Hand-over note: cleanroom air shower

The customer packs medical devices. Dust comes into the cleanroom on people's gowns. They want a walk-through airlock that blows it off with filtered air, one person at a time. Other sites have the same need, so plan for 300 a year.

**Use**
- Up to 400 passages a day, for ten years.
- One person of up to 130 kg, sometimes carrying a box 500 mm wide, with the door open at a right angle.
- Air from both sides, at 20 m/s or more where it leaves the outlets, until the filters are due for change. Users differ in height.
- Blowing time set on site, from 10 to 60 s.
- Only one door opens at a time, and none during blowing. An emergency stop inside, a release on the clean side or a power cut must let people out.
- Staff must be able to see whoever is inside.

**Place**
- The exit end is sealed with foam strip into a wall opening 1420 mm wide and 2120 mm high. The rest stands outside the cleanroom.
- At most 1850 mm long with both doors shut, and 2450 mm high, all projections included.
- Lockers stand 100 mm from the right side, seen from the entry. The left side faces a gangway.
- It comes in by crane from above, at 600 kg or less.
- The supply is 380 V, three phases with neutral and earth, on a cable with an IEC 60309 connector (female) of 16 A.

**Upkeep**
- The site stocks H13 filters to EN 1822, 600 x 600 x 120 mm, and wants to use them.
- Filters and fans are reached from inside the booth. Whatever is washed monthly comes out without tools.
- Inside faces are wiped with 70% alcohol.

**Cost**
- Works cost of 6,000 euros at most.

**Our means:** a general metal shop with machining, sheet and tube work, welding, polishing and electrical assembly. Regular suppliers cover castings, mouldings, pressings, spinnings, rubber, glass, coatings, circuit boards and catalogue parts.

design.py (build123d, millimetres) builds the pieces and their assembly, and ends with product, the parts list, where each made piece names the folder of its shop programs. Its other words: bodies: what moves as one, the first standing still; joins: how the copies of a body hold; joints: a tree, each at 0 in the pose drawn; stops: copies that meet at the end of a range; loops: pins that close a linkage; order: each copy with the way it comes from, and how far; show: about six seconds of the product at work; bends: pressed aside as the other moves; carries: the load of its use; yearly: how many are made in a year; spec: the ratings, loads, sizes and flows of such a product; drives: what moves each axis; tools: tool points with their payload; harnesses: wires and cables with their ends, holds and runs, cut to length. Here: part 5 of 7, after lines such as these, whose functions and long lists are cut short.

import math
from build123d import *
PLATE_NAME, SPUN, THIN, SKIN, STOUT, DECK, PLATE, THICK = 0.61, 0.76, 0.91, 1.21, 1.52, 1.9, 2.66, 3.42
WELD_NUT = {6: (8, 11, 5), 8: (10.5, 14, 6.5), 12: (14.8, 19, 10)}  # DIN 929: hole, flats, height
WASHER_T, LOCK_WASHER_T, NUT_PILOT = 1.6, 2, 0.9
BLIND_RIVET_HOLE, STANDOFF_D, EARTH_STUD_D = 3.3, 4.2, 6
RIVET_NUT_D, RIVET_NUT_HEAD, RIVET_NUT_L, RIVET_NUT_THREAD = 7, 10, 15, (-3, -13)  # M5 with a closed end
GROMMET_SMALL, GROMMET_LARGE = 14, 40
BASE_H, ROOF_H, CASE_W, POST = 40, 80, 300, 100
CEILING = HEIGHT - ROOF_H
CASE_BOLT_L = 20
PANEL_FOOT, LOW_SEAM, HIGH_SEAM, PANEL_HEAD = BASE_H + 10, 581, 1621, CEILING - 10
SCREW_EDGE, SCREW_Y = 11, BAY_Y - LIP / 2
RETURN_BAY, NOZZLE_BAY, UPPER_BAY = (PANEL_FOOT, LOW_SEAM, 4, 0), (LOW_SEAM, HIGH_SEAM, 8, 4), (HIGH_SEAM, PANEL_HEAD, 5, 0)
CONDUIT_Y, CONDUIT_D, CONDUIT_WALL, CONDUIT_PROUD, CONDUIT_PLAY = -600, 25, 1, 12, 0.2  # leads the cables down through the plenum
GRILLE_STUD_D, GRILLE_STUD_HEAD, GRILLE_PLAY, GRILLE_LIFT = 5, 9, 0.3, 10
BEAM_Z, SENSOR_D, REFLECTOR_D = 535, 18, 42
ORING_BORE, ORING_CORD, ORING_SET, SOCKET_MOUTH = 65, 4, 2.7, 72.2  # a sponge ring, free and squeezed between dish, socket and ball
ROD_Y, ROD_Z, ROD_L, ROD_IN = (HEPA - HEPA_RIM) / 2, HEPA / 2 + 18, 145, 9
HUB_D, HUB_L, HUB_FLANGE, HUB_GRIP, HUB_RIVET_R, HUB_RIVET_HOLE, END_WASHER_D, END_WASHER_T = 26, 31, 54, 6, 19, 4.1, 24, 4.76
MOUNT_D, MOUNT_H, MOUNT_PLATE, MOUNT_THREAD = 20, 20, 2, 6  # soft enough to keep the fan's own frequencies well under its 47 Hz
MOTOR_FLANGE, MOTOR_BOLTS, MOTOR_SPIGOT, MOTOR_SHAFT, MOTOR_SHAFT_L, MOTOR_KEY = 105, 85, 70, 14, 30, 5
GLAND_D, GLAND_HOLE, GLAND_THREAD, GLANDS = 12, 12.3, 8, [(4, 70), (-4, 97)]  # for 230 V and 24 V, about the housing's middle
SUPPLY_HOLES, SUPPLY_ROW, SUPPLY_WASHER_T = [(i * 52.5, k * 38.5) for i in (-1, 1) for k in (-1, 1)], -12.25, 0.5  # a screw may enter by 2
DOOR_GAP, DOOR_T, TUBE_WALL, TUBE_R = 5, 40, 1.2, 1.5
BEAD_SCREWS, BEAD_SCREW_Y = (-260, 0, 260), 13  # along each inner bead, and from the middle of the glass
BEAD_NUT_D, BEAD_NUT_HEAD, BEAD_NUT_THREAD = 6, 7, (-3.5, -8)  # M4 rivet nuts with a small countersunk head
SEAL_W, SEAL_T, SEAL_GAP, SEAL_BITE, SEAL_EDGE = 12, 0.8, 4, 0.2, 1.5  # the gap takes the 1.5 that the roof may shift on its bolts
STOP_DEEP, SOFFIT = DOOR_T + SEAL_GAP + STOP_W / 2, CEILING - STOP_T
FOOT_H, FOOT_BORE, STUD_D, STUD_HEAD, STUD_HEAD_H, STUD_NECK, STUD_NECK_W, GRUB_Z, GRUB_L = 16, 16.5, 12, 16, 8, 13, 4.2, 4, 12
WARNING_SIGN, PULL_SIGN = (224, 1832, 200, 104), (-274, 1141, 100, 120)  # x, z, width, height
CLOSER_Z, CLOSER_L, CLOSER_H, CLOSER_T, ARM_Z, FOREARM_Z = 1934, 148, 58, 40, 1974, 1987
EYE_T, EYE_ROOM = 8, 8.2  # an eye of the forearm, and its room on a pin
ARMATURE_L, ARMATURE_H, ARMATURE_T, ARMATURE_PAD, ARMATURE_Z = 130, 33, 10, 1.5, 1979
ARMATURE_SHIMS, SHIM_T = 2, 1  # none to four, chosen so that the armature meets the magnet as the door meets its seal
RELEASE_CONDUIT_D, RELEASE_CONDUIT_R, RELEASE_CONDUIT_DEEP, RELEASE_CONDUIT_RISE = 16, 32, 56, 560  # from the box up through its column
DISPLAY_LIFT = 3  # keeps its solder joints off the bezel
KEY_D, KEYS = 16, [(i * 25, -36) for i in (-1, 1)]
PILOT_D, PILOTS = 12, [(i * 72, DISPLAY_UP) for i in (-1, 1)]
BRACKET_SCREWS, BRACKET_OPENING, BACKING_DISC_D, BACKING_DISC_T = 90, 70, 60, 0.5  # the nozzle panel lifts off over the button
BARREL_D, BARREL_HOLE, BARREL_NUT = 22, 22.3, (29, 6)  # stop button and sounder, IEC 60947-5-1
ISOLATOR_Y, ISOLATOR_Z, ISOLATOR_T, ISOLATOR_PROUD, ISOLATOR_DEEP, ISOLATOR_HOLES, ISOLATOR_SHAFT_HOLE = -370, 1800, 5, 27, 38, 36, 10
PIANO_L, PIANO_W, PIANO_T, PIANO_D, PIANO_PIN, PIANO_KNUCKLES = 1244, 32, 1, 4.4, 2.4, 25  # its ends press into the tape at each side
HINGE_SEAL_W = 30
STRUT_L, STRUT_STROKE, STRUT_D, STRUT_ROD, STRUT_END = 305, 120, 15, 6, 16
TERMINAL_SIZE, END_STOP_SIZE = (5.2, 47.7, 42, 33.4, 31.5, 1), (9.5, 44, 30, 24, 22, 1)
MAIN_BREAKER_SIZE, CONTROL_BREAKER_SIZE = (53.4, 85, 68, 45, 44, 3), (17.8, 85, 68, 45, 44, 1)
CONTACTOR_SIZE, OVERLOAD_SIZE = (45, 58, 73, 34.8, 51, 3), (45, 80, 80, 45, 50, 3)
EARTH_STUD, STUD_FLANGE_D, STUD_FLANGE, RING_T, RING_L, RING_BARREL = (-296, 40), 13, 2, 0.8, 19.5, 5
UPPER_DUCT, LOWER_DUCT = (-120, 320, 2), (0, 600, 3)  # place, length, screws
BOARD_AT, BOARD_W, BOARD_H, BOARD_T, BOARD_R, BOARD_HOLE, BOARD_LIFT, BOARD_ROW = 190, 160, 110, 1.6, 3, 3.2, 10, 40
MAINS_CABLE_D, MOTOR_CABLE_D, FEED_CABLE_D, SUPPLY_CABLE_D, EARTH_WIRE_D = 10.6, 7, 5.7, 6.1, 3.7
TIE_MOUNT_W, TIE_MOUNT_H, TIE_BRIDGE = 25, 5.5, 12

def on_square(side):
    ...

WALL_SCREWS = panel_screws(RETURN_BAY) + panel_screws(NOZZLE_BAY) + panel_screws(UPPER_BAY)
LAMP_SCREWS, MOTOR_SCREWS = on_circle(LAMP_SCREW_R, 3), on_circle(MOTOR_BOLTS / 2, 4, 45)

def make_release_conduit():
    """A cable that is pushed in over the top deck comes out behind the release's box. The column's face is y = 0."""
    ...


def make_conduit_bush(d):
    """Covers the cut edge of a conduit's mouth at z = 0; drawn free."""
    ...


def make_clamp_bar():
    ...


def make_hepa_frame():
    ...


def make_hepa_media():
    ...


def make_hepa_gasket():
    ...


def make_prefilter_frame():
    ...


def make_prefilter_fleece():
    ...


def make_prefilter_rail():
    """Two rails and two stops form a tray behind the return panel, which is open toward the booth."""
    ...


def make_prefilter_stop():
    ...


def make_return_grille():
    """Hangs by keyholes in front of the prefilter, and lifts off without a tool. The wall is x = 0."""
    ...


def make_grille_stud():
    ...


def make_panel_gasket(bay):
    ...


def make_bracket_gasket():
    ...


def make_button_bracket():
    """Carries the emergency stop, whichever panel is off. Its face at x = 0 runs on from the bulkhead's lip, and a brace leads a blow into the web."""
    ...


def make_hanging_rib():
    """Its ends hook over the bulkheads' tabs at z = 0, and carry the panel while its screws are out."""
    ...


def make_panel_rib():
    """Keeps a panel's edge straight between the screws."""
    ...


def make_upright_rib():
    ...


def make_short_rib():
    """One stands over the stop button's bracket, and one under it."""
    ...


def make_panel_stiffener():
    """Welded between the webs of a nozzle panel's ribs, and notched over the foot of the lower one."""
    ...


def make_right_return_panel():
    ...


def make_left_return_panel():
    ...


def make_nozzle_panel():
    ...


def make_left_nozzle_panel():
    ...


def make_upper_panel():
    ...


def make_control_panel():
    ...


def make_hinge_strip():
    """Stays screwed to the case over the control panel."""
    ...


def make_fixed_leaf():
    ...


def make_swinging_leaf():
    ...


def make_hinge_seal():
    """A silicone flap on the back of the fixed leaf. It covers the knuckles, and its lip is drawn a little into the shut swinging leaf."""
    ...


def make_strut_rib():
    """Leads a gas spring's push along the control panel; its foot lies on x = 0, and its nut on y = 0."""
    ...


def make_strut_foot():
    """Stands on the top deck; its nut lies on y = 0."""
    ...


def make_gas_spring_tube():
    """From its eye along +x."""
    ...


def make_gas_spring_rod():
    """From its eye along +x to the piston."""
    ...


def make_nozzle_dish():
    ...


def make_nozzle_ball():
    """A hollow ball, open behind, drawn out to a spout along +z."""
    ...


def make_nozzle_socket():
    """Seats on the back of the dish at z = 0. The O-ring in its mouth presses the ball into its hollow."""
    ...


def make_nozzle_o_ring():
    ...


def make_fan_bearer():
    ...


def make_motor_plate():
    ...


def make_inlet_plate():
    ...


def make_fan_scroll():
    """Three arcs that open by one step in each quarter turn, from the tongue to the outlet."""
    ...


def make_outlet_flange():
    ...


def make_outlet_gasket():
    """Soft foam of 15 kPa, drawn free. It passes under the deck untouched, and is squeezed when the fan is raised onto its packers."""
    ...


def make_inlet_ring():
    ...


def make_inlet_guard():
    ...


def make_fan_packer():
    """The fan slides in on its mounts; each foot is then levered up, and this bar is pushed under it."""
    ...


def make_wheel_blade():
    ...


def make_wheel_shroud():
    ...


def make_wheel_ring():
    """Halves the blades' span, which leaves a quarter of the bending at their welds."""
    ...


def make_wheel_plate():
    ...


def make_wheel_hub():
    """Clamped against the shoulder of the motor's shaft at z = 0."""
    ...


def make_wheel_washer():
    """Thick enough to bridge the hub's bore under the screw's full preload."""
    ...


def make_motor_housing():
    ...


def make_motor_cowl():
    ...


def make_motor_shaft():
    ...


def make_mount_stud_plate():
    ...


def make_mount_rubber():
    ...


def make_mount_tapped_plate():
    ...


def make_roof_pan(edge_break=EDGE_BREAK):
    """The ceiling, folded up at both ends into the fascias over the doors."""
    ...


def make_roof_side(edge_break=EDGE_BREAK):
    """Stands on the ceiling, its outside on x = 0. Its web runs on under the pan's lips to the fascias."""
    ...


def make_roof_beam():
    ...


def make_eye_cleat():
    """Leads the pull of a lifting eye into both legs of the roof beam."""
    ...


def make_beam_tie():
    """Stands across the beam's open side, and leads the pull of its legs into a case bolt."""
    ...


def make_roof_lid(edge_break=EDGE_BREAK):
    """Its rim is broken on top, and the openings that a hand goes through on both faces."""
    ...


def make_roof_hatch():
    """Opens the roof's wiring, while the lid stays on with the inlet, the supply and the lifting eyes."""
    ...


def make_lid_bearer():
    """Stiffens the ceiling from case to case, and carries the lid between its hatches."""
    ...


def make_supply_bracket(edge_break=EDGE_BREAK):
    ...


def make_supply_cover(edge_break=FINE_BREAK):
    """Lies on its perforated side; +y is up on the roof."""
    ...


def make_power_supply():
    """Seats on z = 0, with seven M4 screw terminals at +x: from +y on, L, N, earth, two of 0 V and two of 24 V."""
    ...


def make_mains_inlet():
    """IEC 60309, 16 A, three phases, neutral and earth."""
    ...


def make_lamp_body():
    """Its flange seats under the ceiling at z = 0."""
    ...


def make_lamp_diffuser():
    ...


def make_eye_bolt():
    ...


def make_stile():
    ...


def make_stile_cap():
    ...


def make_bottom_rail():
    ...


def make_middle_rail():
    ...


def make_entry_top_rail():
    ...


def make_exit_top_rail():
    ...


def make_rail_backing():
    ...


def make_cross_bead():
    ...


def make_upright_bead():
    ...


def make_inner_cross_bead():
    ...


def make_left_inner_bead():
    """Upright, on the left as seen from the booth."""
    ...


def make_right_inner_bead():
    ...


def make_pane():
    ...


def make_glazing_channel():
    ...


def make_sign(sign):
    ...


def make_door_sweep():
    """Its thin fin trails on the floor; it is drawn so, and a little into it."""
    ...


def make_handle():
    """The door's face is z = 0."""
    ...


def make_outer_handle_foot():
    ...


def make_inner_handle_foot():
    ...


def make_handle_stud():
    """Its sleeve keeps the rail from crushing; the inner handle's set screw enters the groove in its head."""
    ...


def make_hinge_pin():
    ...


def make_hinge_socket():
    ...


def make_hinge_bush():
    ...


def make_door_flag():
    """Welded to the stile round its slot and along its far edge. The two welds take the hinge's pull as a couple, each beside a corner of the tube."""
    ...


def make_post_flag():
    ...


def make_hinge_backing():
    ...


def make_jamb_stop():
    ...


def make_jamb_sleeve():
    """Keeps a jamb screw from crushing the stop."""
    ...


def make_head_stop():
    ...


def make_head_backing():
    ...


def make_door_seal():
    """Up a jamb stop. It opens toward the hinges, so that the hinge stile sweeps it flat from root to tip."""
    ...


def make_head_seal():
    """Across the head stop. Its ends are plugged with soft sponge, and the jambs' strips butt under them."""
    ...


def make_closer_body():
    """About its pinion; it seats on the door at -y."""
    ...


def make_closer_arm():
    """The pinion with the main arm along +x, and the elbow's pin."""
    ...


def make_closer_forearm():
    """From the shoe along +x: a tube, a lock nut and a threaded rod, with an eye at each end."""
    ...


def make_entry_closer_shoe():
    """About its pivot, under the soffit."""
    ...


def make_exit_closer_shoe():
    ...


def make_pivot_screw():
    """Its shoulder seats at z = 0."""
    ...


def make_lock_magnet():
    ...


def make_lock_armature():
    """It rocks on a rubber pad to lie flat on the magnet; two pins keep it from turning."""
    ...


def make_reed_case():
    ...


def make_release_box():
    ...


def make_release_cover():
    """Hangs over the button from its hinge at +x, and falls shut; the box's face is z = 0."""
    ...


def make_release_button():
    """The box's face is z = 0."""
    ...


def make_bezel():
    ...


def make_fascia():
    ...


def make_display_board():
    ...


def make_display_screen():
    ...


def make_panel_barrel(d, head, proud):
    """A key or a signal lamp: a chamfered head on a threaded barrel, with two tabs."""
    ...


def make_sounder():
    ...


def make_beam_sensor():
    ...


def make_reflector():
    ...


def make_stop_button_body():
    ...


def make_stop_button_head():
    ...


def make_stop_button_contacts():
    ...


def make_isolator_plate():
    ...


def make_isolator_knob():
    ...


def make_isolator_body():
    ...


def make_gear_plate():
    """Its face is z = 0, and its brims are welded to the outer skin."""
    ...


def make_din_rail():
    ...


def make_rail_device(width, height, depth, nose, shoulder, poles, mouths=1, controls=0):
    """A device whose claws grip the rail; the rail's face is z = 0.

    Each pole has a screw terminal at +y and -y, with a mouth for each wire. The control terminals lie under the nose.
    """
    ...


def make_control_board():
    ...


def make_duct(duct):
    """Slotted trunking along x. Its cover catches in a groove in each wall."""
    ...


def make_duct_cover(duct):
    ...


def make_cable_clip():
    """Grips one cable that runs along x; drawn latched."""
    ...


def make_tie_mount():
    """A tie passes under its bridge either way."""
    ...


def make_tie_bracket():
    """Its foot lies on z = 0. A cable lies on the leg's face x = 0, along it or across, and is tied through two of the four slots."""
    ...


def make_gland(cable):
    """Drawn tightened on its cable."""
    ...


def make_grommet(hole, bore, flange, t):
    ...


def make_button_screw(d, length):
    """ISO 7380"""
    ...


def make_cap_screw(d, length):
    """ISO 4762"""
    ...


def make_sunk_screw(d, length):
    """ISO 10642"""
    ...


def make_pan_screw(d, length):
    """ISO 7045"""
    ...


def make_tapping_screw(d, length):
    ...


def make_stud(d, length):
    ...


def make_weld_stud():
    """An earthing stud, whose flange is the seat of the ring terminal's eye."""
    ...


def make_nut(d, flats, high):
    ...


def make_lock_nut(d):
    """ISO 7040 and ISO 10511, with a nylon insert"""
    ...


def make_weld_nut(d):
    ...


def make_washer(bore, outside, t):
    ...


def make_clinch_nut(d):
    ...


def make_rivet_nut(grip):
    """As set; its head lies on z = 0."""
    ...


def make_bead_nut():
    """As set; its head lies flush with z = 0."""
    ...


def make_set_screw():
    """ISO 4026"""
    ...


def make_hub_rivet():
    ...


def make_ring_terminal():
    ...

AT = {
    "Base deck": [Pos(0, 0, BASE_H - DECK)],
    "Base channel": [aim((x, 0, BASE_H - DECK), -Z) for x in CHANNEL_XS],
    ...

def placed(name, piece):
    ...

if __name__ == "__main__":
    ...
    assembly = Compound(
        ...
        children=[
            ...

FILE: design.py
            *placed("Clamp bar", make_clamp_bar()),  # Clamp bar
            *placed("Clamp washer", make_washer(6.4, 12, WASHER_T)),  # Clamp washer
            *placed("Clamp nut", make_lock_nut(6)),  # Clamp nut
            *placed("HEPA filter frame", make_hepa_frame()),  # HEPA filter frame
            *placed("HEPA filter media", make_hepa_media()),  # HEPA filter media
            *placed("HEPA filter gasket", make_hepa_gasket()),  # HEPA filter gasket
            *placed("Prefilter frame", make_prefilter_frame()),  # Prefilter frame
            *placed("Prefilter media", make_prefilter_fleece()),  # Prefilter media
            *placed("Prefilter rail", make_prefilter_rail()),  # Prefilter rail
            *placed("Prefilter stop", make_prefilter_stop()),  # Prefilter stop
            *placed("Return grille", make_return_grille()),  # Return grille
            *placed("Grille stud", make_grille_stud()),  # Grille stud
            *placed("Right return panel", make_right_return_panel()),  # Right return panel
            *placed("Left return panel", make_left_return_panel()),  # Left return panel
            *placed("Nozzle panel", make_nozzle_panel()),  # Nozzle panel
            *placed("Left nozzle panel", make_left_nozzle_panel()),  # Left nozzle panel
            *placed("Upper panel", make_upper_panel()),  # Upper panel
            *placed("Control panel", make_control_panel()),  # Control panel
            *placed("Hinge strip", make_hinge_strip()),  # Hinge strip
            *placed("Piano hinge fixed leaf", make_fixed_leaf()),  # Piano hinge fixed leaf
            *placed("Piano hinge swinging leaf", make_swinging_leaf()),  # Piano hinge swinging leaf
            *placed("Hinge seal", make_hinge_seal()),  # Hinge seal
            *placed("Strut rib", make_strut_rib()),  # Strut rib
            *placed("Strut foot", make_strut_foot()),  # Strut foot
            *placed("Strut weld nut", make_weld_nut(6)),  # Strut weld nut
            *placed("Strut screw", make_pivot_screw()),  # Strut screw
            *placed("Gas spring tube", make_gas_spring_tube()),  # Gas spring tube
            *placed("Gas spring rod", make_gas_spring_rod()),  # Gas spring rod
            *placed("Hanging rib", make_hanging_rib()),  # Hanging rib
            *placed("Panel rib", make_panel_rib()),  # Panel rib
            *placed("Upright rib", make_upright_rib()),  # Upright rib

            *placed("Short rib", make_short_rib()),  # Short rib
            *placed("Button bracket", make_button_bracket()),  # Button bracket
            *placed("Bracket gasket", make_bracket_gasket()),  # Bracket gasket
            *placed("Bracket rivet nut", make_rivet_nut(STOUT)),  # Bracket rivet nut
            *placed("Bracket screw", make_button_screw(5, 12)),  # Bracket screw
            *placed("Panel stiffener", make_panel_stiffener()),  # Panel stiffener
            *placed("Return panel gasket", make_panel_gasket(RETURN_BAY)),  # Return panel gasket
            *placed("Nozzle panel gasket", make_panel_gasket(NOZZLE_BAY)),  # Nozzle panel gasket
            *placed("Upper panel gasket", make_panel_gasket(UPPER_BAY)),  # Upper panel gasket
            *placed("Nozzle dish", make_nozzle_dish()),  # Nozzle dish
            *placed("Nozzle ball", make_nozzle_ball()),  # Nozzle ball
            *placed("Nozzle socket", make_nozzle_socket()),  # Nozzle socket
            *placed("Nozzle O-ring", make_nozzle_o_ring()),  # Nozzle O-ring
            *placed("Nozzle screw", make_tapping_screw(2.9, 9.5)),  # Nozzle screw
            *placed("Fan bearer", make_fan_bearer()),  # Fan bearer
            *placed("Bearer clinch nut", make_clinch_nut(6)),  # Bearer clinch nut
            *placed("Mount stud plate", make_mount_stud_plate()),  # Mount stud plate
            *placed("Mount rubber", make_mount_rubber()),  # Mount rubber
            *placed("Mount tapped plate", make_mount_tapped_plate()),  # Mount tapped plate
            *placed("Fan packer", make_fan_packer()),  # Fan packer
            *placed("Mount lock washer", make_washer(6.5, 10.8, LOCK_WASHER_T)),  # Mount lock washer
            *placed("Mount screw", make_button_screw(6, 16)),  # Mount screw
            *placed("Motor plate", make_motor_plate()),  # Motor plate
            *placed("Inlet plate", make_inlet_plate()),  # Inlet plate
            *placed("Fan scroll", make_fan_scroll()),  # Fan scroll
            *placed("Outlet flange", make_outlet_flange()),  # Outlet flange
            *placed("Outlet gasket", make_outlet_gasket()),  # Outlet gasket
            *placed("Inlet ring", make_inlet_ring()),  # Inlet ring
            *placed("Inlet stud", make_stud(4, 12)),  # Inlet stud
            *placed("Inlet guard", make_inlet_guard()),  # Inlet guard
            *placed("Inlet ring nut", make_lock_nut(4)),  # Inlet ring nut
            *placed("Wheel hub", make_wheel_hub()),  # Wheel hub
            *placed("Wheel plate", make_wheel_plate()),  # Wheel plate
            *placed("Wheel blade", make_wheel_blade()),  # Wheel blade
            *placed("Wheel ring", make_wheel_ring()),  # Wheel ring
            *placed("Wheel shroud", make_wheel_shroud()),  # Wheel shroud
            *placed("Hub rivet", make_hub_rivet()),  # Hub rivet
            *placed("Wheel washer", make_wheel_washer()),  # Wheel washer
            *placed("Wheel lock washer", make_washer(5.4, 9, LOCK_WASHER_T)),  # Wheel lock washer
            *placed("Wheel screw", make_cap_screw(5, 16)),  # Wheel screw
            *placed("Motor housing", make_motor_housing()),  # Motor housing
            *placed("Motor cowl", make_motor_cowl()),  # Motor cowl
            *placed("Motor shaft", make_motor_shaft()),  # Motor shaft
            *placed("Motor lock washer", make_washer(6.5, 10.8, LOCK_WASHER_T)),  # Motor lock washer
            *placed("Motor screw", make_button_screw(6, 14)),  # Motor screw
            *placed("Roof pan", make_roof_pan()),  # Roof pan
            *placed("Roof side", make_roof_side()),  # Roof side
            *placed("Roof beam", make_roof_beam()),  # Roof beam
            *placed("Beam tie", make_beam_tie()),  # Beam tie
            *placed("Eye cleat", make_eye_cleat()),  # Eye cleat
            *placed("Eye weld nut", make_weld_nut(12)),  # Eye weld nut
            *placed("Eye bolt", make_eye_bolt()),  # Eye bolt
            *placed("Roof lid", make_roof_lid()),  # Roof lid
            *placed("Lid bearer", make_lid_bearer()),  # Lid bearer
            *placed("Roof hatch", make_roof_hatch()),  # Roof hatch
            *placed("Hatch screw", make_button_screw(4, 6)),  # Hatch screw
            *placed("Lid clinch nut", make_clinch_nut(4)),  # Lid clinch nut
            *placed("Roof clinch nut", make_clinch_nut(5)),  # Roof clinch nut
            *placed("Lid screw", make_button_screw(5, 6)),  # Lid screw
            *placed("Riser grommet", make_grommet(GROMMET_LARGE, 32, 45, SKIN)),  # Riser grommet
            *placed("Beam grommet", make_grommet(GROMMET_SMALL, 10, 18, STOUT)),  # Beam grommet
            *placed("Supply gland", make_gland(SUPPLY_CABLE_D)),  # Supply gland
            *placed("Gland nut", make_nut(GLAND_D, 18, 5)),  # Gland nut
            *placed("Head grommet", make_grommet(GROMMET_SMALL, 10, 18, TUBE_WALL)),  # Head grommet
            *placed("Supply bracket", make_supply_bracket()),  # Supply bracket
            *placed("Supply cover", make_supply_cover()),  # Supply cover
            *placed("Housing screw", make_button_screw(4, 6)),  # Housing screw
            *placed("Power supply", make_power_supply()),  # Power supply
            *placed("Supply washer", make_washer(3.2, 7, SUPPLY_WASHER_T)),  # Supply washer
            *placed("Supply screw", make_pan_screw(3, 4)),  # Supply screw
            *placed("Mains inlet", make_mains_inlet()),  # Mains inlet
            *placed("Mains inlet screw", make_button_screw(4, 10)),  # Mains inlet screw
            *placed("Lamp body", make_lamp_body()),  # Lamp body
            *placed("Lamp diffuser", make_lamp_diffuser()),  # Lamp diffuser
            *placed("Lamp clinch nut", make_clinch_nut(4)),  # Lamp clinch nut
            *placed("Lamp screw", make_button_screw(4, 8)),  # Lamp screw
            *placed("Stile", make_stile()),  # Stile
            *placed("Stile cap", make_stile_cap()),  # Stile cap
            *placed("Bottom rail", make_bottom_rail()),  # Bottom rail
            *placed("Middle rail", make_middle_rail()),  # Middle rail
            *placed("Entry top rail", make_entry_top_rail()),  # Entry top rail
            *placed("Exit top rail", make_exit_top_rail()),  # Exit top rail
            *placed("Rail backing", make_rail_backing()),  # Rail backing
            *placed("Cross bead", make_cross_bead()),  # Cross bead
            *placed("Upright bead", make_upright_bead()),  # Upright bead
            *placed("Inner cross bead", make_inner_cross_bead()),  # Inner cross bead
            *placed("Left inner bead", make_left_inner_bead()),  # Left inner bead
            *placed("Right inner bead", make_right_inner_bead()),  # Right inner bead
            *placed("Bead nut", make_bead_nut()),  # Bead nut
            *placed("Bead screw", make_button_screw(4, 10)),  # Bead screw
            *placed("Pane", make_pane()),  # Pane
            *placed("Glazing channel", make_glazing_channel()),  # Glazing channel
            *placed("Warning sign", make_sign(WARNING_SIGN)),  # Warning sign
            *placed("Pull sign", make_sign(PULL_SIGN)),  # Pull sign
            *placed("Door sweep", make_door_sweep()),  # Door sweep
            *placed("Handle", make_handle()),  # Handle
            *placed("Outer handle foot", make_outer_handle_foot()),  # Outer handle foot
            *placed("Inner handle foot", make_inner_handle_foot()),  # Inner handle foot
            *placed("Handle stud", make_handle_stud()),  # Handle stud
            *placed("Handle screw", make_cap_screw(6, 60)),  # Handle screw
            *placed("Handle set screw", make_set_screw()),  # Handle set screw
            *placed("Hinge pin", make_hinge_pin()),  # Hinge pin
            *placed("Hinge socket", make_hinge_socket()),  # Hinge socket
            *placed("Hinge bush", make_hinge_bush()),  # Hinge bush
            *placed("Door flag", make_door_flag()),  # Door flag
            *placed("Post flag", make_post_flag()),  # Post flag
            *placed("Hinge backing", make_hinge_backing()),  # Hinge backing
            *placed("Hinge screw", make_sunk_screw(4, 10)),  # Hinge screw
            *placed("Jamb stop", make_jamb_stop()),  # Jamb stop
            *placed("Jamb sleeve", make_jamb_sleeve()),  # Jamb sleeve
            *placed("Jamb clinch nut", make_clinch_nut(4)),  # Jamb clinch nut
            *placed("Jamb screw", make_button_screw(4, 25)),  # Jamb screw
            *placed("Head stop", make_head_stop()),  # Head stop
            *placed("Head backing", make_head_backing()),  # Head backing
            *placed("Door seal", make_door_seal()),  # Door seal
            *placed("Head seal", make_head_seal()),  # Head seal
            *placed("Closer body", make_closer_body()),  # Closer body
            *placed("Closer arm", make_closer_arm()),  # Closer arm
            *placed("Closer forearm", make_closer_forearm()),  # Closer forearm
            *placed("Entry closer shoe", make_entry_closer_shoe()),  # Entry closer shoe
            *placed("Exit closer shoe", make_exit_closer_shoe()),  # Exit closer shoe
            *placed("Closer pivot screw", make_pivot_screw()),  # Closer pivot screw
            *placed("Closer screw", make_button_screw(5, 14)),  # Closer screw
            *placed("Shoe screw", make_sunk_screw(5, 12)),  # Shoe screw
            *placed("Lock magnet", make_lock_magnet()),  # Lock magnet
            *placed("Lock screw", make_cap_screw(4, 40)),  # Lock screw
            *placed("Armature shim", make_washer(6.4, 22, SHIM_T)),  # Armature shim
            *placed("Armature pad", make_washer(6.4, 22, ARMATURE_PAD)),  # Armature pad
            *placed("Lock armature", make_lock_armature()),  # Lock armature
            *placed("Armature screw", make_sunk_screw(6, 25)),  # Armature screw
            *placed("Reed switch", make_reed_case()),  # Reed switch
            *placed("Reed magnet", make_reed_case()),  # Reed magnet
            *placed("Reed screw", make_pan_screw(3, 20)),  # Reed screw
            *placed("Door release box", make_release_box()),  # Door release box
            *placed("Door release button", make_release_button()),  # Door release button
            *placed("Door release cover", make_release_cover()),  # Door release cover
            *placed("Release clinch nut", make_clinch_nut(4)),  # Release clinch nut
            *placed("Release screw", make_button_screw(4, 10)),  # Release screw
            *placed("Release conduit", make_release_conduit()),  # Release conduit
            *placed("Release bush", make_conduit_bush(RELEASE_CONDUIT_D)),  # Release bush
            *placed("Bezel", make_bezel()),  # Bezel
            *placed("Bezel lock washer", make_washer(4.4, 7.6, LOCK_WASHER_T)),  # Bezel lock washer
            *placed("Bezel screw", make_button_screw(4, 10)),  # Bezel screw
            *placed("Fascia", make_fascia()),  # Fascia
            *placed("Display board", make_display_board()),  # Display board
            *placed("Display screen", make_display_screen()),  # Display screen
            *placed("Display spacer", make_washer(2.7, 5, DISPLAY_LIFT)),  # Display spacer
            *placed("Display screw", make_pan_screw(2.5, 10)),  # Display screw
            *placed("Touch key", make_panel_barrel(KEY_D, 18, 2)),  # Touch key
            *placed("Touch key nut", make_nut(KEY_D, 19, 3)),  # Touch key nut
            *placed("Stop light", make_panel_barrel(PILOT_D, 14, 3.5)),  # Stop light
            *placed("Go light", make_panel_barrel(PILOT_D, 14, 3.5)),  # Go light
            *placed("Light nut", make_nut(PILOT_D, 15, 2.5)),  # Light nut
            *placed("Sounder", make_sounder()),  # Sounder
            *placed("Sounder nut", make_washer(BARREL_D, *BARREL_NUT)),  # Sounder nut
            *placed("Beam sensor", make_beam_sensor()),  # Beam sensor
            *placed("Sensor nut", make_nut(SENSOR_D, 24, 4)),  # Sensor nut
            *placed("Reflector", make_reflector()),  # Reflector
            *placed("Emergency stop disc", make_washer(BARREL_HOLE, BACKING_DISC_D, BACKING_DISC_T)),  # Emergency stop disc
            *placed("Emergency stop body", make_stop_button_body()),  # Emergency stop body
            *placed("Emergency stop head", make_stop_button_head()),  # Emergency stop head
            *placed("Emergency stop nut", make_washer(BARREL_D, *BARREL_NUT)),  # Emergency stop nut
            *placed("Emergency stop contacts", make_stop_button_contacts()),  # Emergency stop contacts
            *placed("Isolator plate", make_isolator_plate()),  # Isolator plate
            *placed("Isolator knob", make_isolator_knob()),  # Isolator knob
            *placed("Isolator switch", make_isolator_body()),  # Isolator switch
            *placed("Isolator screw", make_button_screw(4, 16)),  # Isolator screw
            *placed("Gear plate", make_gear_plate()),  # Gear plate
            *placed("DIN rail", make_din_rail()),  # DIN rail
            *placed("Rail clinch nut", make_clinch_nut(5)),  # Rail clinch nut
            *placed("Rail lock washer", make_washer(5.4, 9, LOCK_WASHER_T)),  # Rail lock washer
            *placed("Rail screw", make_button_screw(5, 8)),  # Rail screw
            *placed("End stop", make_rail_device(*END_STOP_SIZE, mouths=0)),  # End stop
            *placed("Earth terminal", make_rail_device(*TERMINAL_SIZE)),  # Earth terminal
            *placed("Neutral terminal", make_rail_device(*TERMINAL_SIZE)),  # Neutral terminal
            *placed("Main breaker", make_rail_device(*MAIN_BREAKER_SIZE)),  # Main breaker
            *placed("Control breaker", make_rail_device(*CONTROL_BREAKER_SIZE)),  # Control breaker
            *placed("Contactor", make_rail_device(*CONTACTOR_SIZE, mouths=2, controls=4)),  # Contactor
            *placed("Overload relay", make_rail_device(*OVERLOAD_SIZE, controls=2)),  # Overload relay
            *placed("Earth stud", make_stud(EARTH_STUD_D, 16)),  # Earth stud
            *placed("Bonding stud", make_weld_stud()),  # Bonding stud
            *placed("Earth ring terminal", make_ring_terminal()),  # Earth ring terminal
            *placed("Earth lock washer", make_washer(6.5, 10.8, LOCK_WASHER_T)),  # Earth lock washer
            *placed("Earth nut", make_nut(6, 10, 5.2)),  # Earth nut
            *placed("Upper duct", make_duct(UPPER_DUCT)),  # Upper duct
            *placed("Lower duct", make_duct(LOWER_DUCT)),  # Lower duct
            *placed("Upper duct cover", make_duct_cover(UPPER_DUCT)),  # Upper duct cover
            *placed("Lower duct cover", make_duct_cover(LOWER_DUCT)),  # Lower duct cover
            *placed("Duct clinch nut", make_clinch_nut(4)),  # Duct clinch nut
            *placed("Duct screw", make_button_screw(4, 6)),  # Duct screw
            *placed("Cable clip", make_cable_clip()),  # Cable clip
            *placed("Tie mount", make_tie_mount()),  # Tie mount
            *placed("Tie bracket", make_tie_bracket()),  # Tie bracket
            *placed("Board standoff", make_washer(3, STANDOFF_D, BOARD_LIFT)),  # Board standoff
            *placed("Control board", make_control_board()),  # Control board
            *placed("Board screw", make_pan_screw(3, 6)),  # Board screw
        ]
    )


# ---------------------------------------------------------------- Pieces


def made(folder, material="stainless steel 304", finish="stainless steel", **more):
    return {"folder": folder, "material": material, "finish": finish, **more}


def standard(name):
    # A standard fastening in A2; the self-clinching nuts, studs and standoffs are of a hardened stainless, to bite into 304
    return {"bought": name, "material": "stainless steel 304", "finish": "stainless steel"}


def bought(name, material, finish, grams, *threads, **more):
    return {"bought": name, "material": material, "finish": finish, "grams": grams, **({"threads": list(threads)} if threads else {}), **more}


def thread(male, d, pitch, z0, z1, at=(0, 0)):
    return {"male": male, "d": d, "pitch": pitch, "from": [*at, z0], "to": [*at, z1]}


def weld_nut(d, pitch, grams):
    return bought(f"hexagon weld nut DIN 929 M{d}", *STAINLESS, grams, thread(False, d, pitch, -NUT_PILOT, WELD_NUT[d][2]))


STAINLESS = ("stainless steel 304", "stainless steel")
POLISHED = "polished stainless steel"
SWITCHGEAR = ("PA6-GF30 V0", "light grey plastic")
MOTOR_UNIT = "IEC induction motor 71 B14, 0.55 kW, 2800 rpm, 230/400 V"
MOUNT_UNIT = f"rubber buffer mount {MOUNT_D} x {MOUNT_H} M6, stud 18 mm and tapped hole, 45 Shore A"
HEPA_UNIT = "HEPA filter H13 600 x 600 x 120, 130 Pa at 620 m3/h, with gasket"
PREFILTER_UNIT = "panel air filter G4 1200 x 130 x 15, washable"
LAMP_UNIT = "LED downlight 120 mm, IP65, 24 V 7 W, with lead"
CLOSER_UNIT = "hydraulic door closer EN 2, with parallel arm"
LOCK_UNIT = "electromagnetic lock 1800 N, 24 V 6 W, open without power, with lead"
DISPLAY_UNIT = "character LCD 20 x 4 with I2C, 98 x 60, 5 V"
STOP_BUTTON_UNIT = "mushroom emergency stop for thin panels, 22 mm, twist release, 2 NC"
ISOLATOR_UNIT = "panel isolator switch 16 A, 4-pole, red and yellow, 48 x 48"
RELEASE_UNIT = "emergency door release button in a surface box 72 x 72 with a clear hinged cover, latching, 24 V 3 A, 1 NC"
PIANO_UNIT = f"stainless piano hinge {PIANO_W} x {PIANO_T}, {PIANO_L} long, undrilled"
STRUT_UNIT = f"stainless gas spring {STRUT_ROD}/{STRUT_D}, stroke {STRUT_STROKE}, length {STRUT_L}, 90 N"  # the two hold 14.8 N m, against the open panel's 11.5
GROMMET_UNIT = "rubber grommet for a 14 mm hole, 14 x 10, 1.5 mm panel"
SEALANT_UNIT = "neutral-cure silicone sealant, cleanroom grade"
TAPE_UNIT = "soft closed-cell EPDM foam tape 18 x 3.2, 15 kPa, self-adhesive"
LIP_SEAL_UNIT = "silicone V lip seal 12 x 8, self-adhesive"
RIVET_NUT = bought("stainless blind rivet nut M5, closed end, flat head 10 x 2", *STAINLESS, 3.5, thread(False, 5, 0.8, *RIVET_NUT_THREAD), set=True)
GLAND = {"bought": "GLAND M12", "material": "PA6", "finish": "light grey plastic"}
GLAND_NUT = bought("gland locknut M12 x 1.5", "PA6", "light grey plastic", 1, thread(False, GLAND_D, 1.5, 0, 5))
LOCK_WASHERS = {d: bought(f"wedge lock washer pair M{d}, DIN 25201", *STAINLESS, grams) for d, grams in ((4, 0.4), (5, 0.5), (6, 0.7))}
PIVOT_SCREW = bought("shoulder screw 8 x 8, M6", *STAINLESS, 8, thread(True, 6, 1, 0, -8))

# The screws of fan wheels, hinges, handles, closers and gas springs are set with thread locker
PIECES = {
    "Base deck": made("base_deck"),
    "Base channel": made("base_channel"),
    "Anchor sleeve": made("anchor_sleeve"),
    "Case weld nut": weld_nut(8, 1.25, 5.5),
    "Bulkhead": made("bulkhead"),
    "Cable bulkhead": made("cable_bulkhead"),
    "Case floor": made("case_floor"),
    "Fan deck": made("fan_deck"),
    "Top deck": made("top_deck"),
    "Case top": made("case_top"),
    "Case cleat": made("case_cleat"),
    "Case seal": bought(SEALANT_UNIT, "silicone", "grey rubber", 13),
    "Right skin": made("right_skin"),
    "Left skin": made("left_skin"),
    "Entry hinge column": made("entry_hinge_column"),
    "Exit hinge column": made("exit_hinge_column"),
    "Entry latch column": made("entry_latch_column"),
    "Exit latch column": made("exit_latch_column"),
    "Skin stiffener": made("skin_stiffener"),
    "Panel rivet nut": RIVET_NUT,
    "Panel screw": standard("ISO7380 M5x12"),
    "Case washer": standard("ISO7089 M8"),
    "Case bolt": standard(f"ISO4017 M8x{CASE_BOLT_L}"),
    "Cable conduit": made("cable_conduit"),
    "Conduit bush": bought(f"push-in rubber end bush for tube {CONDUIT_D} x {CONDUIT_WALL}", "rubber EPDM", "black rubber", 1.5),
    "Blanking plug": bought("blanking plug M12 x 1.5, IP68", "PA6", "light grey plastic", 1.8, thread(True, GLAND_D, 1.5, 0, -8)),
    "Deck gland": GLAND,
    "Deck gland nut": GLAND_NUT,
    "Nameplate": made("nameplate"),
    "Nameplate rivet": bought("stainless blind rivet 3.2 x 6, dome, grip 0.5 to 3", *STAINLESS, 0.6, set=True),
    "Filter seat": made("filter_seat"),
    "Seat rib": made("seat_rib"),
    "Seat yoke": made("seat_yoke"),
    "Plenum seal": bought(SEALANT_UNIT, "silicone", "grey rubber", 40),
    "Seat seal": bought(SEALANT_UNIT, "silicone", "grey rubber", 13),
    "Lap seal": bought(SEALANT_UNIT, "silicone", "grey rubber", 18),
    "Filter shelf": made("filter_shelf"),
    "Filter guide": made("filter_guide"),
    "Seat clinch nut": standard("CLINCH M6"),
    "Clamp rod": standard(f"ROD M6x{ROD_L}"),  # set in the seat with thread sealant
    "Rod lock nut": standard("ISO4032 M6"),
    "Clamp bar": made("clamp_bar"),
    "Clamp washer": standard("ISO7089 M6"),
    "Clamp nut": standard("ISO7040 M6"),
    "HEPA filter frame": bought(HEPA_UNIT, "aluminium", "aluminium", 3200),
    "HEPA filter media": bought(HEPA_UNIT, "pleated filter paper", "white", 2000),
    "HEPA filter gasket": bought(HEPA_UNIT, "foam", "black rubber", 40),
    "Prefilter frame": bought(PREFILTER_UNIT, "aluminium", "aluminium", 280),
    "Prefilter media": bought(PREFILTER_UNIT, "polyester filter felt", "white", 40),
    "Prefilter rail": made("prefilter_rail"),
    "Prefilter stop": made("prefilter_stop"),
    "Return grille": made("return_grille"),
    "Grille stud": bought(f"self-clinching keyhole stud {GRILLE_STUD_D}, head {GRILLE_STUD_HEAD}", *STAINLESS, 1.3),
    "Right return panel": made("right_return_panel"),
    "Left return panel": made("left_return_panel"),
    "Nozzle panel": made("nozzle_panel"),
    "Left nozzle panel": made("left_nozzle_panel"),
    "Upper panel": made("upper_panel"),
    "Control panel": made("control_panel"),
    "Hinge strip": made("hinge_strip"),
    "Piano hinge fixed leaf": bought(PIANO_UNIT, *STAINLESS, 220),
    "Piano hinge swinging leaf": bought(PIANO_UNIT, *STAINLESS, 180),
    "Hinge seal": bought(f"silicone flap seal {HINGE_SEAL_W} x {SEAL_T}, self-adhesive along one edge", "silicone", "grey rubber", 34),
    "Strut rib": made("strut_rib"),
    "Strut foot": made("strut_foot"),
    "Strut weld nut": weld_nut(6, 1, 3),
    "Strut screw": PIVOT_SCREW,
    "Gas spring tube": bought(STRUT_UNIT, *STAINLESS, 85),
    "Gas spring rod": bought(STRUT_UNIT, *STAINLESS, 45),
    "Hanging rib": made("hanging_rib"),
    "Panel rib": made("panel_rib"),
    "Upright rib": made("upright_rib"),
    "Short rib": made("short_rib"),
    "Button bracket": made("button_bracket"),
    "Bracket gasket": bought(TAPE_UNIT, "foam", "black rubber", 3),
    "Bracket rivet nut": RIVET_NUT,
    "Bracket screw": standard("ISO7380 M5x12"),
    "Panel stiffener": made("panel_stiffener"),
    "Return panel gasket": bought(TAPE_UNIT, "foam", "black rubber", 28),
    "Nozzle panel gasket": bought(TAPE_UNIT, "foam", "black rubber", 36),
    "Upper panel gasket": bought(TAPE_UNIT, "foam", "black rubber", 26),
    "Nozzle dish": made("nozzle_dish", finish=POLISHED),
    "Nozzle ball": made("nozzle_ball", finish=POLISHED),
    "Nozzle socket": made("nozzle_socket", "acetal (POM)", "white plastic"),
    "Nozzle O-ring": bought(f"closed-cell EPDM sponge ring {ORING_BORE} x {ORING_CORD}", "foam", "black rubber", 1),
    "Nozzle screw": standard("TAPPING 2.9x9.5"),
    "Fan bearer": made("fan_bearer"),
    "Bearer clinch nut": standard("CLINCH M6"),
    "Mount stud plate": bought(MOUNT_UNIT, "zinc steel", "zinc steel", 8.6, thread(True, 6, 1, 0, -18)),
    "Mount rubber": bought(MOUNT_UNIT, "rubber NR", "black rubber", 5.6),
    "Mount tapped plate": bought(MOUNT_UNIT, "zinc steel", "zinc steel", 5.8, thread(False, 6, 1, MOUNT_H, MOUNT_H - MOUNT_THREAD)),
    "Fan packer": made("fan_packer"),
    "Mount lock washer": LOCK_WASHERS[6],
    "Mount screw": standard("ISO7380 M6x16"),
    "Motor plate": made("motor_plate"),
    "Inlet plate": made("inlet_plate"),
    "Fan scroll": made("fan_scroll"),
    "Outlet flange": made("outlet_flange"),
    "Outlet gasket": made("outlet_gasket", "foam", "black rubber"),
    "Inlet ring": made("inlet_ring"),
    "Inlet stud": standard("STUD M4x12"),
    "Inlet guard": made("inlet_guard"),
    "Inlet ring nut": standard("ISO10511 M4"),
    "Wheel hub": made("wheel_hub", "stainless steel 303"),
    "Wheel plate": made("wheel_plate"),
    "Wheel blade": made("wheel_blade"),
    "Wheel ring": made("wheel_ring"),
    "Wheel shroud": made("wheel_shroud"),
    "Hub rivet": standard(f"RIVET 4x{HUB_GRIP}"),
    "Wheel washer": made("wheel_washer"),
    "Wheel lock washer": LOCK_WASHERS[5],
    "Wheel screw": standard("ISO4762 M5x16"),
    "Motor housing": bought(MOTOR_UNIT, "aluminium", "grey paint", 5280, *[thread(False, 6, 1, 0, -11, at) for at in MOTOR_SCREWS]),
    "Motor cowl": bought(MOTOR_UNIT, "mild steel", "black paint", 180),
    "Motor shaft": bought(MOTOR_UNIT, "steel C45", "steel", 540, thread(False, 5, 0.8, MOTOR_SHAFT_L, MOTOR_SHAFT_L - 12.5)),
    "Motor lock washer": LOCK_WASHERS[6],
    "Motor screw": standard("ISO7380 M6x14"),
    "Roof pan": made("roof_pan"),
    "Roof side": made("roof_side"),
    "Roof beam": made("roof_beam"),
    "Beam tie": made("beam_tie"),
    "Eye cleat": made("eye_cleat"),
    "Eye weld nut": weld_nut(12, 1.75, 15),
    "Eye bolt": bought("eye bolt DIN580 M12, 340 kg, stainless A2", *STAINLESS, 163, thread(True, 12, 1.75, -20.5, 0)),
    "Roof lid": made("roof_lid"),
    "Lid bearer": made("lid_bearer"),
    "Roof hatch": made("roof_hatch"),
    "Hatch screw": standard("ISO7380 M4x6"),
    "Lid clinch nut": standard("CLINCH M4"),
    "Roof clinch nut": standard("CLINCH M5"),
    "Lid screw": standard("ISO7380 M5x6"),
    "Riser grommet": bought("rubber grommet for a 40 mm hole, 40 x 32, 1.5 mm panel", "rubber EPDM", "black rubber", 5, flexible=True),
    "Beam grommet": bought(GROMMET_UNIT, "rubber EPDM", "black rubber", 1.1, flexible=True),
    "Supply gland": GLAND,
    "Gland nut": GLAND_NUT,
    "Head grommet": bought(GROMMET_UNIT, "rubber EPDM", "black rubber", 1.1, flexible=True),
    "Supply bracket": made("supply_bracket"),
    "Supply cover": made("supply_cover"),
    "Housing screw": standard("ISO7380 M4x6"),
    "Power supply": bought("enclosed power supply 24 V 108 W, 4.5 A, 129 x 97 x 30", "aluminium", "aluminium", 340, *[thread(False, 3, 0.5, 0, 2, at) for at in SUPPLY_HOLES]),
    "Supply washer": standard("ISO7089 M3"),
    "Supply screw": standard("ISO7045 M3x4"),
    "Mains inlet": bought("panel appliance inlet IEC 60309, 16 A 400 V, 3P+N+E", "PA6 V0", "red plastic", 150),
    "Mains inlet screw": standard("ISO7380 M4x10"),
    "Lamp body": bought(LAMP_UNIT, "aluminium", "aluminium", 150),
    "Lamp diffuser": bought(LAMP_UNIT, "PC", "white, lit", 17),
    "Lamp clinch nut": standard("CLINCH M4"),
    "Lamp screw": standard("ISO7380 M4x8"),
    "Stile": made("stile"),
    "Stile cap": made("stile_cap"),
    "Bottom rail": made("bottom_rail"),
    "Middle rail": made("middle_rail"),
    "Entry top rail": made("entry_top_rail"),
    "Exit top rail": made("exit_top_rail"),
    "Rail backing": made("rail_backing"),
    "Cross bead": made("cross_bead"),
    "Upright bead": made("upright_bead"),
    "Inner cross bead": made("inner_cross_bead"),
    "Left inner bead": made("left_inner_bead"),
    "Right inner bead": made("right_inner_bead"),
    "Bead nut": bought("stainless blind rivet nut M4, small countersunk head, knurled", *STAINLESS, 1.2, thread(False, 4, 0.7, *BEAD_NUT_THREAD), set=True),
    "Bead screw": standard("ISO7380 M4x10"),
    "Pane": bought("toughened glass pane 665 x 820 x 5, edges ground", "glass", "clear", 6820),
    "Glazing channel": bought("silicone sponge U glazing channel 9 x 10 for 5 mm glass, joined to a frame", "foam", "grey rubber", 60),
    "Warning sign": bought("self-adhesive sign plate 200 x 104", "PVC", "white plastic", 28),
    "Pull sign": bought("self-adhesive sign plate 100 x 120", "PVC", "#11937f plastic", 16),
    "Door sweep": bought("silicone fin door sweep 12 x 6, self-adhesive", "silicone", "black rubber", 11),
    "Handle": made("handle", finish=POLISHED),
    "Outer handle foot": made("outer_handle_foot", finish=POLISHED),
    "Inner handle foot": made("inner_handle_foot", finish=POLISHED),
    "Handle stud": made("handle_stud", "stainless steel 303"),
    "Handle screw": standard("ISO4762 M6x60"),
    "Handle set screw": standard(f"ISO4026 M4x{GRUB_L}"),
    "Hinge pin": made("hinge_pin"),
    "Hinge socket": made("hinge_socket"),
    "Hinge bush": made("hinge_bush", "phosphor bronze", "bronze"),
    "Door flag": made("door_flag"),
    "Post flag": made("post_flag"),
    "Hinge backing": made("hinge_backing"),
    "Hinge screw": standard("ISO10642 M4x10"),
    "Jamb stop": made("jamb_stop"),
    "Jamb sleeve": made("jamb_sleeve"),

    "Jamb clinch nut": standard("CLINCH M4"),
    "Jamb screw": standard("ISO7380 M4x25"),
    "Head stop": made("head_stop"),
    "Head backing": made("head_backing"),
    "Door seal": bought(LIP_SEAL_UNIT, "silicone", "black rubber", 42),
    "Head seal": bought(LIP_SEAL_UNIT, "silicone", "black rubber", 17),
    "Closer body": bought(CLOSER_UNIT, "aluminium", "silver paint", 850),
    "Closer arm": bought(CLOSER_UNIT, "mild steel", "silver paint", 330),
    "Closer forearm": bought(CLOSER_UNIT, "mild steel", "silver paint", 140),
    "Entry closer shoe": bought(CLOSER_UNIT, "mild steel", "silver paint", 200, thread(False, 6, 1, 0, FOREARM_Z + EYE_ROOM / 2 - SOFFIT)),
    "Exit closer shoe": bought(CLOSER_UNIT, "mild steel", "silver paint", 200, thread(False, 6, 1, 0, FOREARM_Z + EYE_ROOM / 2 - SOFFIT)),
    "Closer pivot screw": PIVOT_SCREW,
    "Closer screw": standard("ISO7380 M5x14"),
    "Shoe screw": standard("ISO10642 M5x12"),
    "Lock magnet": bought(LOCK_UNIT, "aluminium", "aluminium", 800),
    "Lock screw": standard("ISO4762 M4x40"),
    "Armature shim": bought("stainless shim washer 6.4 x 22 x 1", *STAINLESS, 2.7),
    "Armature pad": bought("rubber washer 6.4 x 22 x 1.5", "rubber EPDM", "black rubber", 1),
    "Lock armature": bought("armature plate 130 x 33 x 10, with two guide pins", "mild steel", "zinc steel", 330),
    "Armature screw": standard("ISO10642 M6x25"),  # set with thread locker, so that the armature can rock
    "Reed switch": bought("surface reed switch 48 x 12 x 12, 24 V 0.5 A, 1 NO, with lead", "ABS", "light grey plastic", 10),
    "Reed magnet": bought("cased actuating magnet 48 x 12 x 12", "ABS", "light grey plastic", 14),
    "Reed screw": standard("ISO7045 M3x20"),
    "Door release box": bought(RELEASE_UNIT, "PC", "light grey plastic", 110),
    "Door release button": bought(RELEASE_UNIT, "PA6", "green plastic", 14),
    "Door release cover": bought(RELEASE_UNIT, "PC", "clear", 15),
    "Release clinch nut": standard("CLINCH M4"),
    "Release screw": standard("ISO7380 M4x10"),
    "Release conduit": made("release_conduit"),
    "Release bush": bought(f"push-in rubber end bush for tube {RELEASE_CONDUIT_D} x {CONDUIT_WALL}", "rubber EPDM", "black rubber", 0.9),
    "Bezel": made("bezel", "aluminium 6061-T6", "anodised aluminium"),
    "Bezel lock washer": LOCK_WASHERS[4],
    "Bezel screw": standard("ISO7380 M4x10"),
    "Fascia": made("fascia", "PET", "smoked clear"),
    "Display board": bought(DISPLAY_UNIT, "glass-filled epoxy board", "green", 24),
    "Display screen": bought(DISPLAY_UNIT, "glass and acrylic light guide", "blue, lit", 48),
    "Display spacer": bought(f"nylon spacer 2.7 x 5 x {DISPLAY_LIFT}", "PA6", "white plastic", 0.05),
    "Display screw": standard("ISO7045 M2.5x10"),
    "Touch key": bought("piezo touch switch 16 mm, 24 V, 1 NO, tabs 2.8", *STAINLESS, 16, thread(True, KEY_D, 1, 0, -20)),
    "Touch key nut": bought("panel nut M16 x 1", "brass", "nickel", 2.4, thread(False, KEY_D, 1, 0, 3)),
    "Stop light": bought("sealed LED indicator M12, 24 V 0.3 W, red, tabs 2.8", "PC", "red plastic", 12, thread(True, PILOT_D, 1, 0, -22)),
    "Go light": bought("sealed LED indicator M12, 24 V 0.3 W, green, tabs 2.8", "PC", "green plastic", 12, thread(True, PILOT_D, 1, 0, -22)),
    "Light nut": bought("panel nut M12 x 1", "brass", "nickel", 1.7, thread(False, PILOT_D, 1, 0, 2.5)),
    "Sounder": bought("panel piezo sounder 22 mm, 24 V 0.5 W, 85 dB, screw terminals", "PC", "black plastic", 20, thread(True, BARREL_D, 1.5, -18, -0.5)),
    "Sounder nut": bought("panel ring nut M22 x 1.5", "PA6", "grey plastic", 2, thread(False, BARREL_D, 1.5, 0, 6)),
    "Beam sensor": bought("photoelectric sensor M18, polarised reflex, 2000 mm, PNP 24 V, M12 socket", "PBT-GF30", "black plastic", 40, thread(True, SENSOR_D, 1, 0, -30)),
    "Sensor nut": bought("panel nut M18 x 1", "brass", "nickel", 7, thread(False, SENSOR_D, 1, 0, 4)),
    "Reflector": bought("glass prism reflector 42 mm, self-adhesive", "glass", "clear", 17),
    "Emergency stop disc": bought(f"yellow backing disc {BACKING_DISC_D} for a 22 mm button, ISO 13850, self-adhesive", "PVC", "yellow plastic", 1.7),
    "Emergency stop body": bought(STOP_BUTTON_UNIT, "PA6", "black plastic", 14, thread(True, BARREL_D, 1.5, -13, -0.5)),
    "Emergency stop head": bought(STOP_BUTTON_UNIT, "PA6", "red plastic", 14),
    "Emergency stop nut": bought(STOP_BUTTON_UNIT, "PA6", "grey plastic", 4, thread(False, BARREL_D, 1.5, 0, 6)),
    "Emergency stop contacts": bought(STOP_BUTTON_UNIT, "PA6", "grey plastic", 28),
    "Isolator plate": bought(ISOLATOR_UNIT, "ABS", "yellow plastic", 9),
    "Isolator knob": bought(ISOLATOR_UNIT, "PA6", "red plastic", 8),
    "Isolator switch": bought(ISOLATOR_UNIT, "PA6", "black plastic", 80, *[thread(False, 4, 0.7, 0, -12, at) for at in on_square(ISOLATOR_HOLES)]),
    "Isolator screw": standard("ISO7380 M4x16"),
    "Gear plate": made("gear_plate"),
    "DIN rail": bought("top-hat rail 35 x 7.5, 340 long", "galvanised steel DX51D", "zinc steel", 120),
    "Rail clinch nut": standard("CLINCH M5"),
    "Rail lock washer": LOCK_WASHERS[5],
    "Rail screw": standard("ISO7380 M5x8"),
    "End stop": bought("snap-on end stop 9.5 wide for a 35 mm rail", *SWITCHGEAR, 9),
    "Earth terminal": bought("earth rail terminal 2.5 mm2", "PA6-GF30 V0", "green plastic", 9),
    "Neutral terminal": bought("neutral feed-through terminal 2.5 mm2 for a 35 mm rail", "PA6-GF30 V0", "blue plastic", 7.3),
    "Main breaker": bought("circuit breaker 3-pole D6 400 V", *SWITCHGEAR, 204),
    "Control breaker": bought("circuit breaker 1-pole C4 230 V", *SWITCHGEAR, 68),
    "Contactor": bought("contactor 9 A AC-3, three poles and one auxiliary, coil 24 V DC, terminals for two wires", *SWITCHGEAR, 130),
    "Overload relay": bought("thermal overload relay 1 to 1.6 A, on rail base", *SWITCHGEAR, 160),
    "Earth stud": standard("STUD M6x16"),
    "Bonding stud": bought(f"earthing weld stud M6 x 16 with a contact flange of {STUD_FLANGE_D}, stainless A2", *STAINLESS, 5, thread(True, 6, 1, STUD_FLANGE + 1, 16)),
    "Earth ring terminal": bought("ring terminal M6, 2.5 mm2", "copper", "tin", 2),
    "Earth lock washer": LOCK_WASHERS[6],
    "Earth nut": standard("ISO4032 M6"),
    "Upper duct": bought(f"slotted wiring duct 40 x 60, {UPPER_DUCT[1]} long", "PVC", "grey plastic", 75),
    "Lower duct": bought(f"slotted wiring duct 40 x 60, {LOWER_DUCT[1]} long", "PVC", "grey plastic", 140),
    "Upper duct cover": bought(f"snap-on cover for wiring duct 40, {UPPER_DUCT[1]} long", "PVC", "grey plastic", 30),
    "Lower duct cover": bought(f"snap-on cover for wiring duct 40, {LOWER_DUCT[1]} long", "PVC", "grey plastic", 55),
    "Duct clinch nut": standard("CLINCH M4"),
    "Duct screw": standard("ISO7380 M4x6"),
    "Cable clip": bought("self-adhesive latching cable clip for a cable of 5", "PA6", "white plastic", 1),
    "Tie mount": bought(f"self-adhesive four-way cable tie mount {TIE_MOUNT_W} x {TIE_MOUNT_W}, acrylic adhesive", "PA6", "white plastic", 1.8),
    "Tie bracket": made("tie_bracket"),
    "Board standoff": standard("STANDOFF M3x10"),
    "Control board": made("control_board", "FR4", "green"),
    "Board screw": standard("ISO7045 M3x6"),
}


# ---------------------------------------------------------------- Joins


def every(*names):
    return [f"{name}-{k + 1}" for name in names for k in range(len(AT[name]))]


def share(name, k, of=2):
    """The k-th of so many equal shares of a piece's copies."""
    count = len(AT[name]) // of
    return every(name)[k * count : (k + 1) * count]


def joined(these, those, how):
    """Each of those takes an equal share of these."""
    these, those = (every(side) if isinstance(side, str) else side for side in (these, those))
    return [[copy, those[k * len(those) // len(these)], how] for k, copy in enumerate(these)]


def nut_carrier(y, z):
    """The piece of the case that holds a wall screw's nut."""
    decks = {"Case floor": BASE_H, "Fan deck": LOW_SEAM, "Top deck": HIGH_SEAM, "Case top": CEILING}
    return {SCREW_Y: "Bulkhead", -SCREW_Y: "Cable bulkhead"}.get(y) or min(decks, key=lambda deck: abs(decks[deck] - z))


def light_rails(n):
    """The rails under and over the lights of the n-th door, from the foot up."""
    return f"Bottom rail-{n}", f"Middle rail-{n}", f"Middle rail-{n}", TOP_RAILS[n - 1]


def bead_nut_carriers(n):
    """The tube of the n-th door that holds each rivet nut of its beads."""
    sides = [light_rails(n)[::2], light_rails(n)[1::2], *[(stile, stile) for stile in share("Stile", n - 1)]]
    return [tube for side in sides for _ in BEAD_SCREWS for tube in side]


DECKS = ("Case floor", "Fan deck", "Top deck", "Case top")
PANEL_GASKETS = ("Return panel gasket", "Nozzle panel gasket", "Upper panel gasket")
SKINS, RETURN_PANELS, UPPER_PANELS = every("Right skin", "Left skin"), every("Right return panel", "Left return panel"), every("Upper panel", "Control panel")
NOZZLE_PANELS = every("Nozzle panel", "Left nozzle panel")
PLAIN_COLUMNS, CABLE_COLUMNS = every("Exit hinge column", "Entry latch column"), every("Entry hinge column", "Exit latch column")
HINGE_COLUMNS, TOP_RAILS, SHOES = every("Entry hinge column", "Exit hinge column"), every("Entry top rail", "Exit top rail"), every("Entry closer shoe", "Exit closer shoe")
CHANNELS = every("Base channel")
OUTER_CHANNELS = [CHANNELS[0], CHANNELS[-1]]
RIB_PANELS = [panel for jets, high in zip(NOZZLE_PANELS, UPPER_PANELS) for panel in (jets, high, high)]
RAIL_DEVICES = every("Earth terminal", "Neutral terminal", "End stop", "Main breaker", "Control breaker", "Contactor", "Overload relay")

# Laps are spot welded; seams, tube joints and backing plates are TIG welded, and weld nuts projection welded. Cut edges are deburred first
JOINS = [
    *joined(CHANNELS + share("Case weld nut", 0), "Base deck", "weld"),
    *joined("Anchor sleeve", OUTER_CHANNELS, "weld"),
    *[join for deck in DECKS for side in ("Bulkhead", "Cable bulkhead", SKINS) for join in joined(deck, side, "weld")],
    *[join for inner in ("Bulkhead", "Cable bulkhead", "Filter seat", "Skin stiffener") for join in joined(inner, SKINS, "weld")],
    *[join for deck in ("Fan deck", "Top deck") for upright in ("Skin stiffener", "Cable conduit") for join in joined(upright, deck, "weld")],
    *joined(["Cable bulkhead-2", "Exit latch column-1"], "Release conduit", "weld"),
    *joined("Button bracket", ["Bulkhead-2"], "weld"),
    *joined("Bracket rivet nut", "Button bracket", "stake"),
    *joined(every("Bracket gasket", "Emergency stop disc"), "Button bracket", "glue"),
    *joined(PLAIN_COLUMNS, "Bulkhead", "weld"),
    *joined(CABLE_COLUMNS, "Cable bulkhead", "weld"),
    *joined("Hinge backing", HINGE_COLUMNS, "weld"),
    *joined("Jamb clinch nut", HINGE_COLUMNS + every("Entry latch column", "Exit latch column"), "press"),
    *joined("Case cleat", "Case top", "weld"),
    *[join for k, sheets in enumerate((("Case floor", "Base deck"), ("Case top", "Roof pan"))) for sheet in sheets for join in joined(every("Case seal")[k::2], sheet, "glue")],
    *[join for part in ("Fan deck", "Top deck", "Seat rib", "Seat yoke", "Filter shelf", "Filter guide") for join in joined(part, "Filter seat", "weld")],
    *[[nut, f"{nut_carrier(*spot)}-{k + 1}", "stake"] for k in (0, 1) for nut, spot in zip(share("Panel rivet nut", k), WALL_SCREWS)],
    *joined("Seat clinch nut", [yoke for k in (0, 1) for yoke in 2 * share("Seat yoke", k)], "press"),
    *joined("Seat seal", "Filter seat", "glue"),
    *[join for sheet in ("Top deck", SKINS) for join in joined("Lap seal", sheet, "glue")],
    *joined("HEPA filter frame", "Filter shelf", "rests"),  # and the clamp bars press it to its seat
    *joined("Fan bearer", "Case floor", "weld"),
    *joined("Bearer clinch nut", "Fan bearer", "press"),
    *joined("Inlet stud", "Inlet plate", "press"),
    *[join for part in ("Motor plate", "Inlet plate", "Outlet flange") for join in joined(part, "Fan scroll", "weld")],
    *[join for part in ("Motor plate", "Inlet plate") for join in joined(part, "Outlet flange", "weld")],
    *joined("Outlet gasket", "Outlet flange", "glue"),
    *[join for disc in ("Wheel plate", "Wheel ring", "Wheel shroud") for join in joined("Wheel blade", disc, "weld")],  # in a jig; the wheel is then balanced
    *joined("Prefilter rail", RETURN_PANELS, "weld"),
    *joined("Prefilter stop", RETURN_PANELS, "weld"),
    *joined("Grille stud", RETURN_PANELS, "press"),
    *[[grille, stud, how] for stud, grille, how in joined("Grille stud", "Return grille", "rests")],
    *joined("Prefilter frame", every("Prefilter rail")[::2], "rests"),
    *joined("Panel stiffener", NOZZLE_PANELS, "weld"),
    *[[stiffener, rib, "weld"] for k in (0, 1) for stiffener in share("Panel stiffener", k) for rib in (share("Panel rib", k)[0], every("Hanging rib")[2 + k])],
    *joined("Panel rib", RIB_PANELS, "weld"),
    *joined("Hanging rib", RETURN_PANELS + NOZZLE_PANELS + every("Upper panel"), "weld"),
    *joined("Piano hinge fixed leaf", "Hinge strip", "weld"),
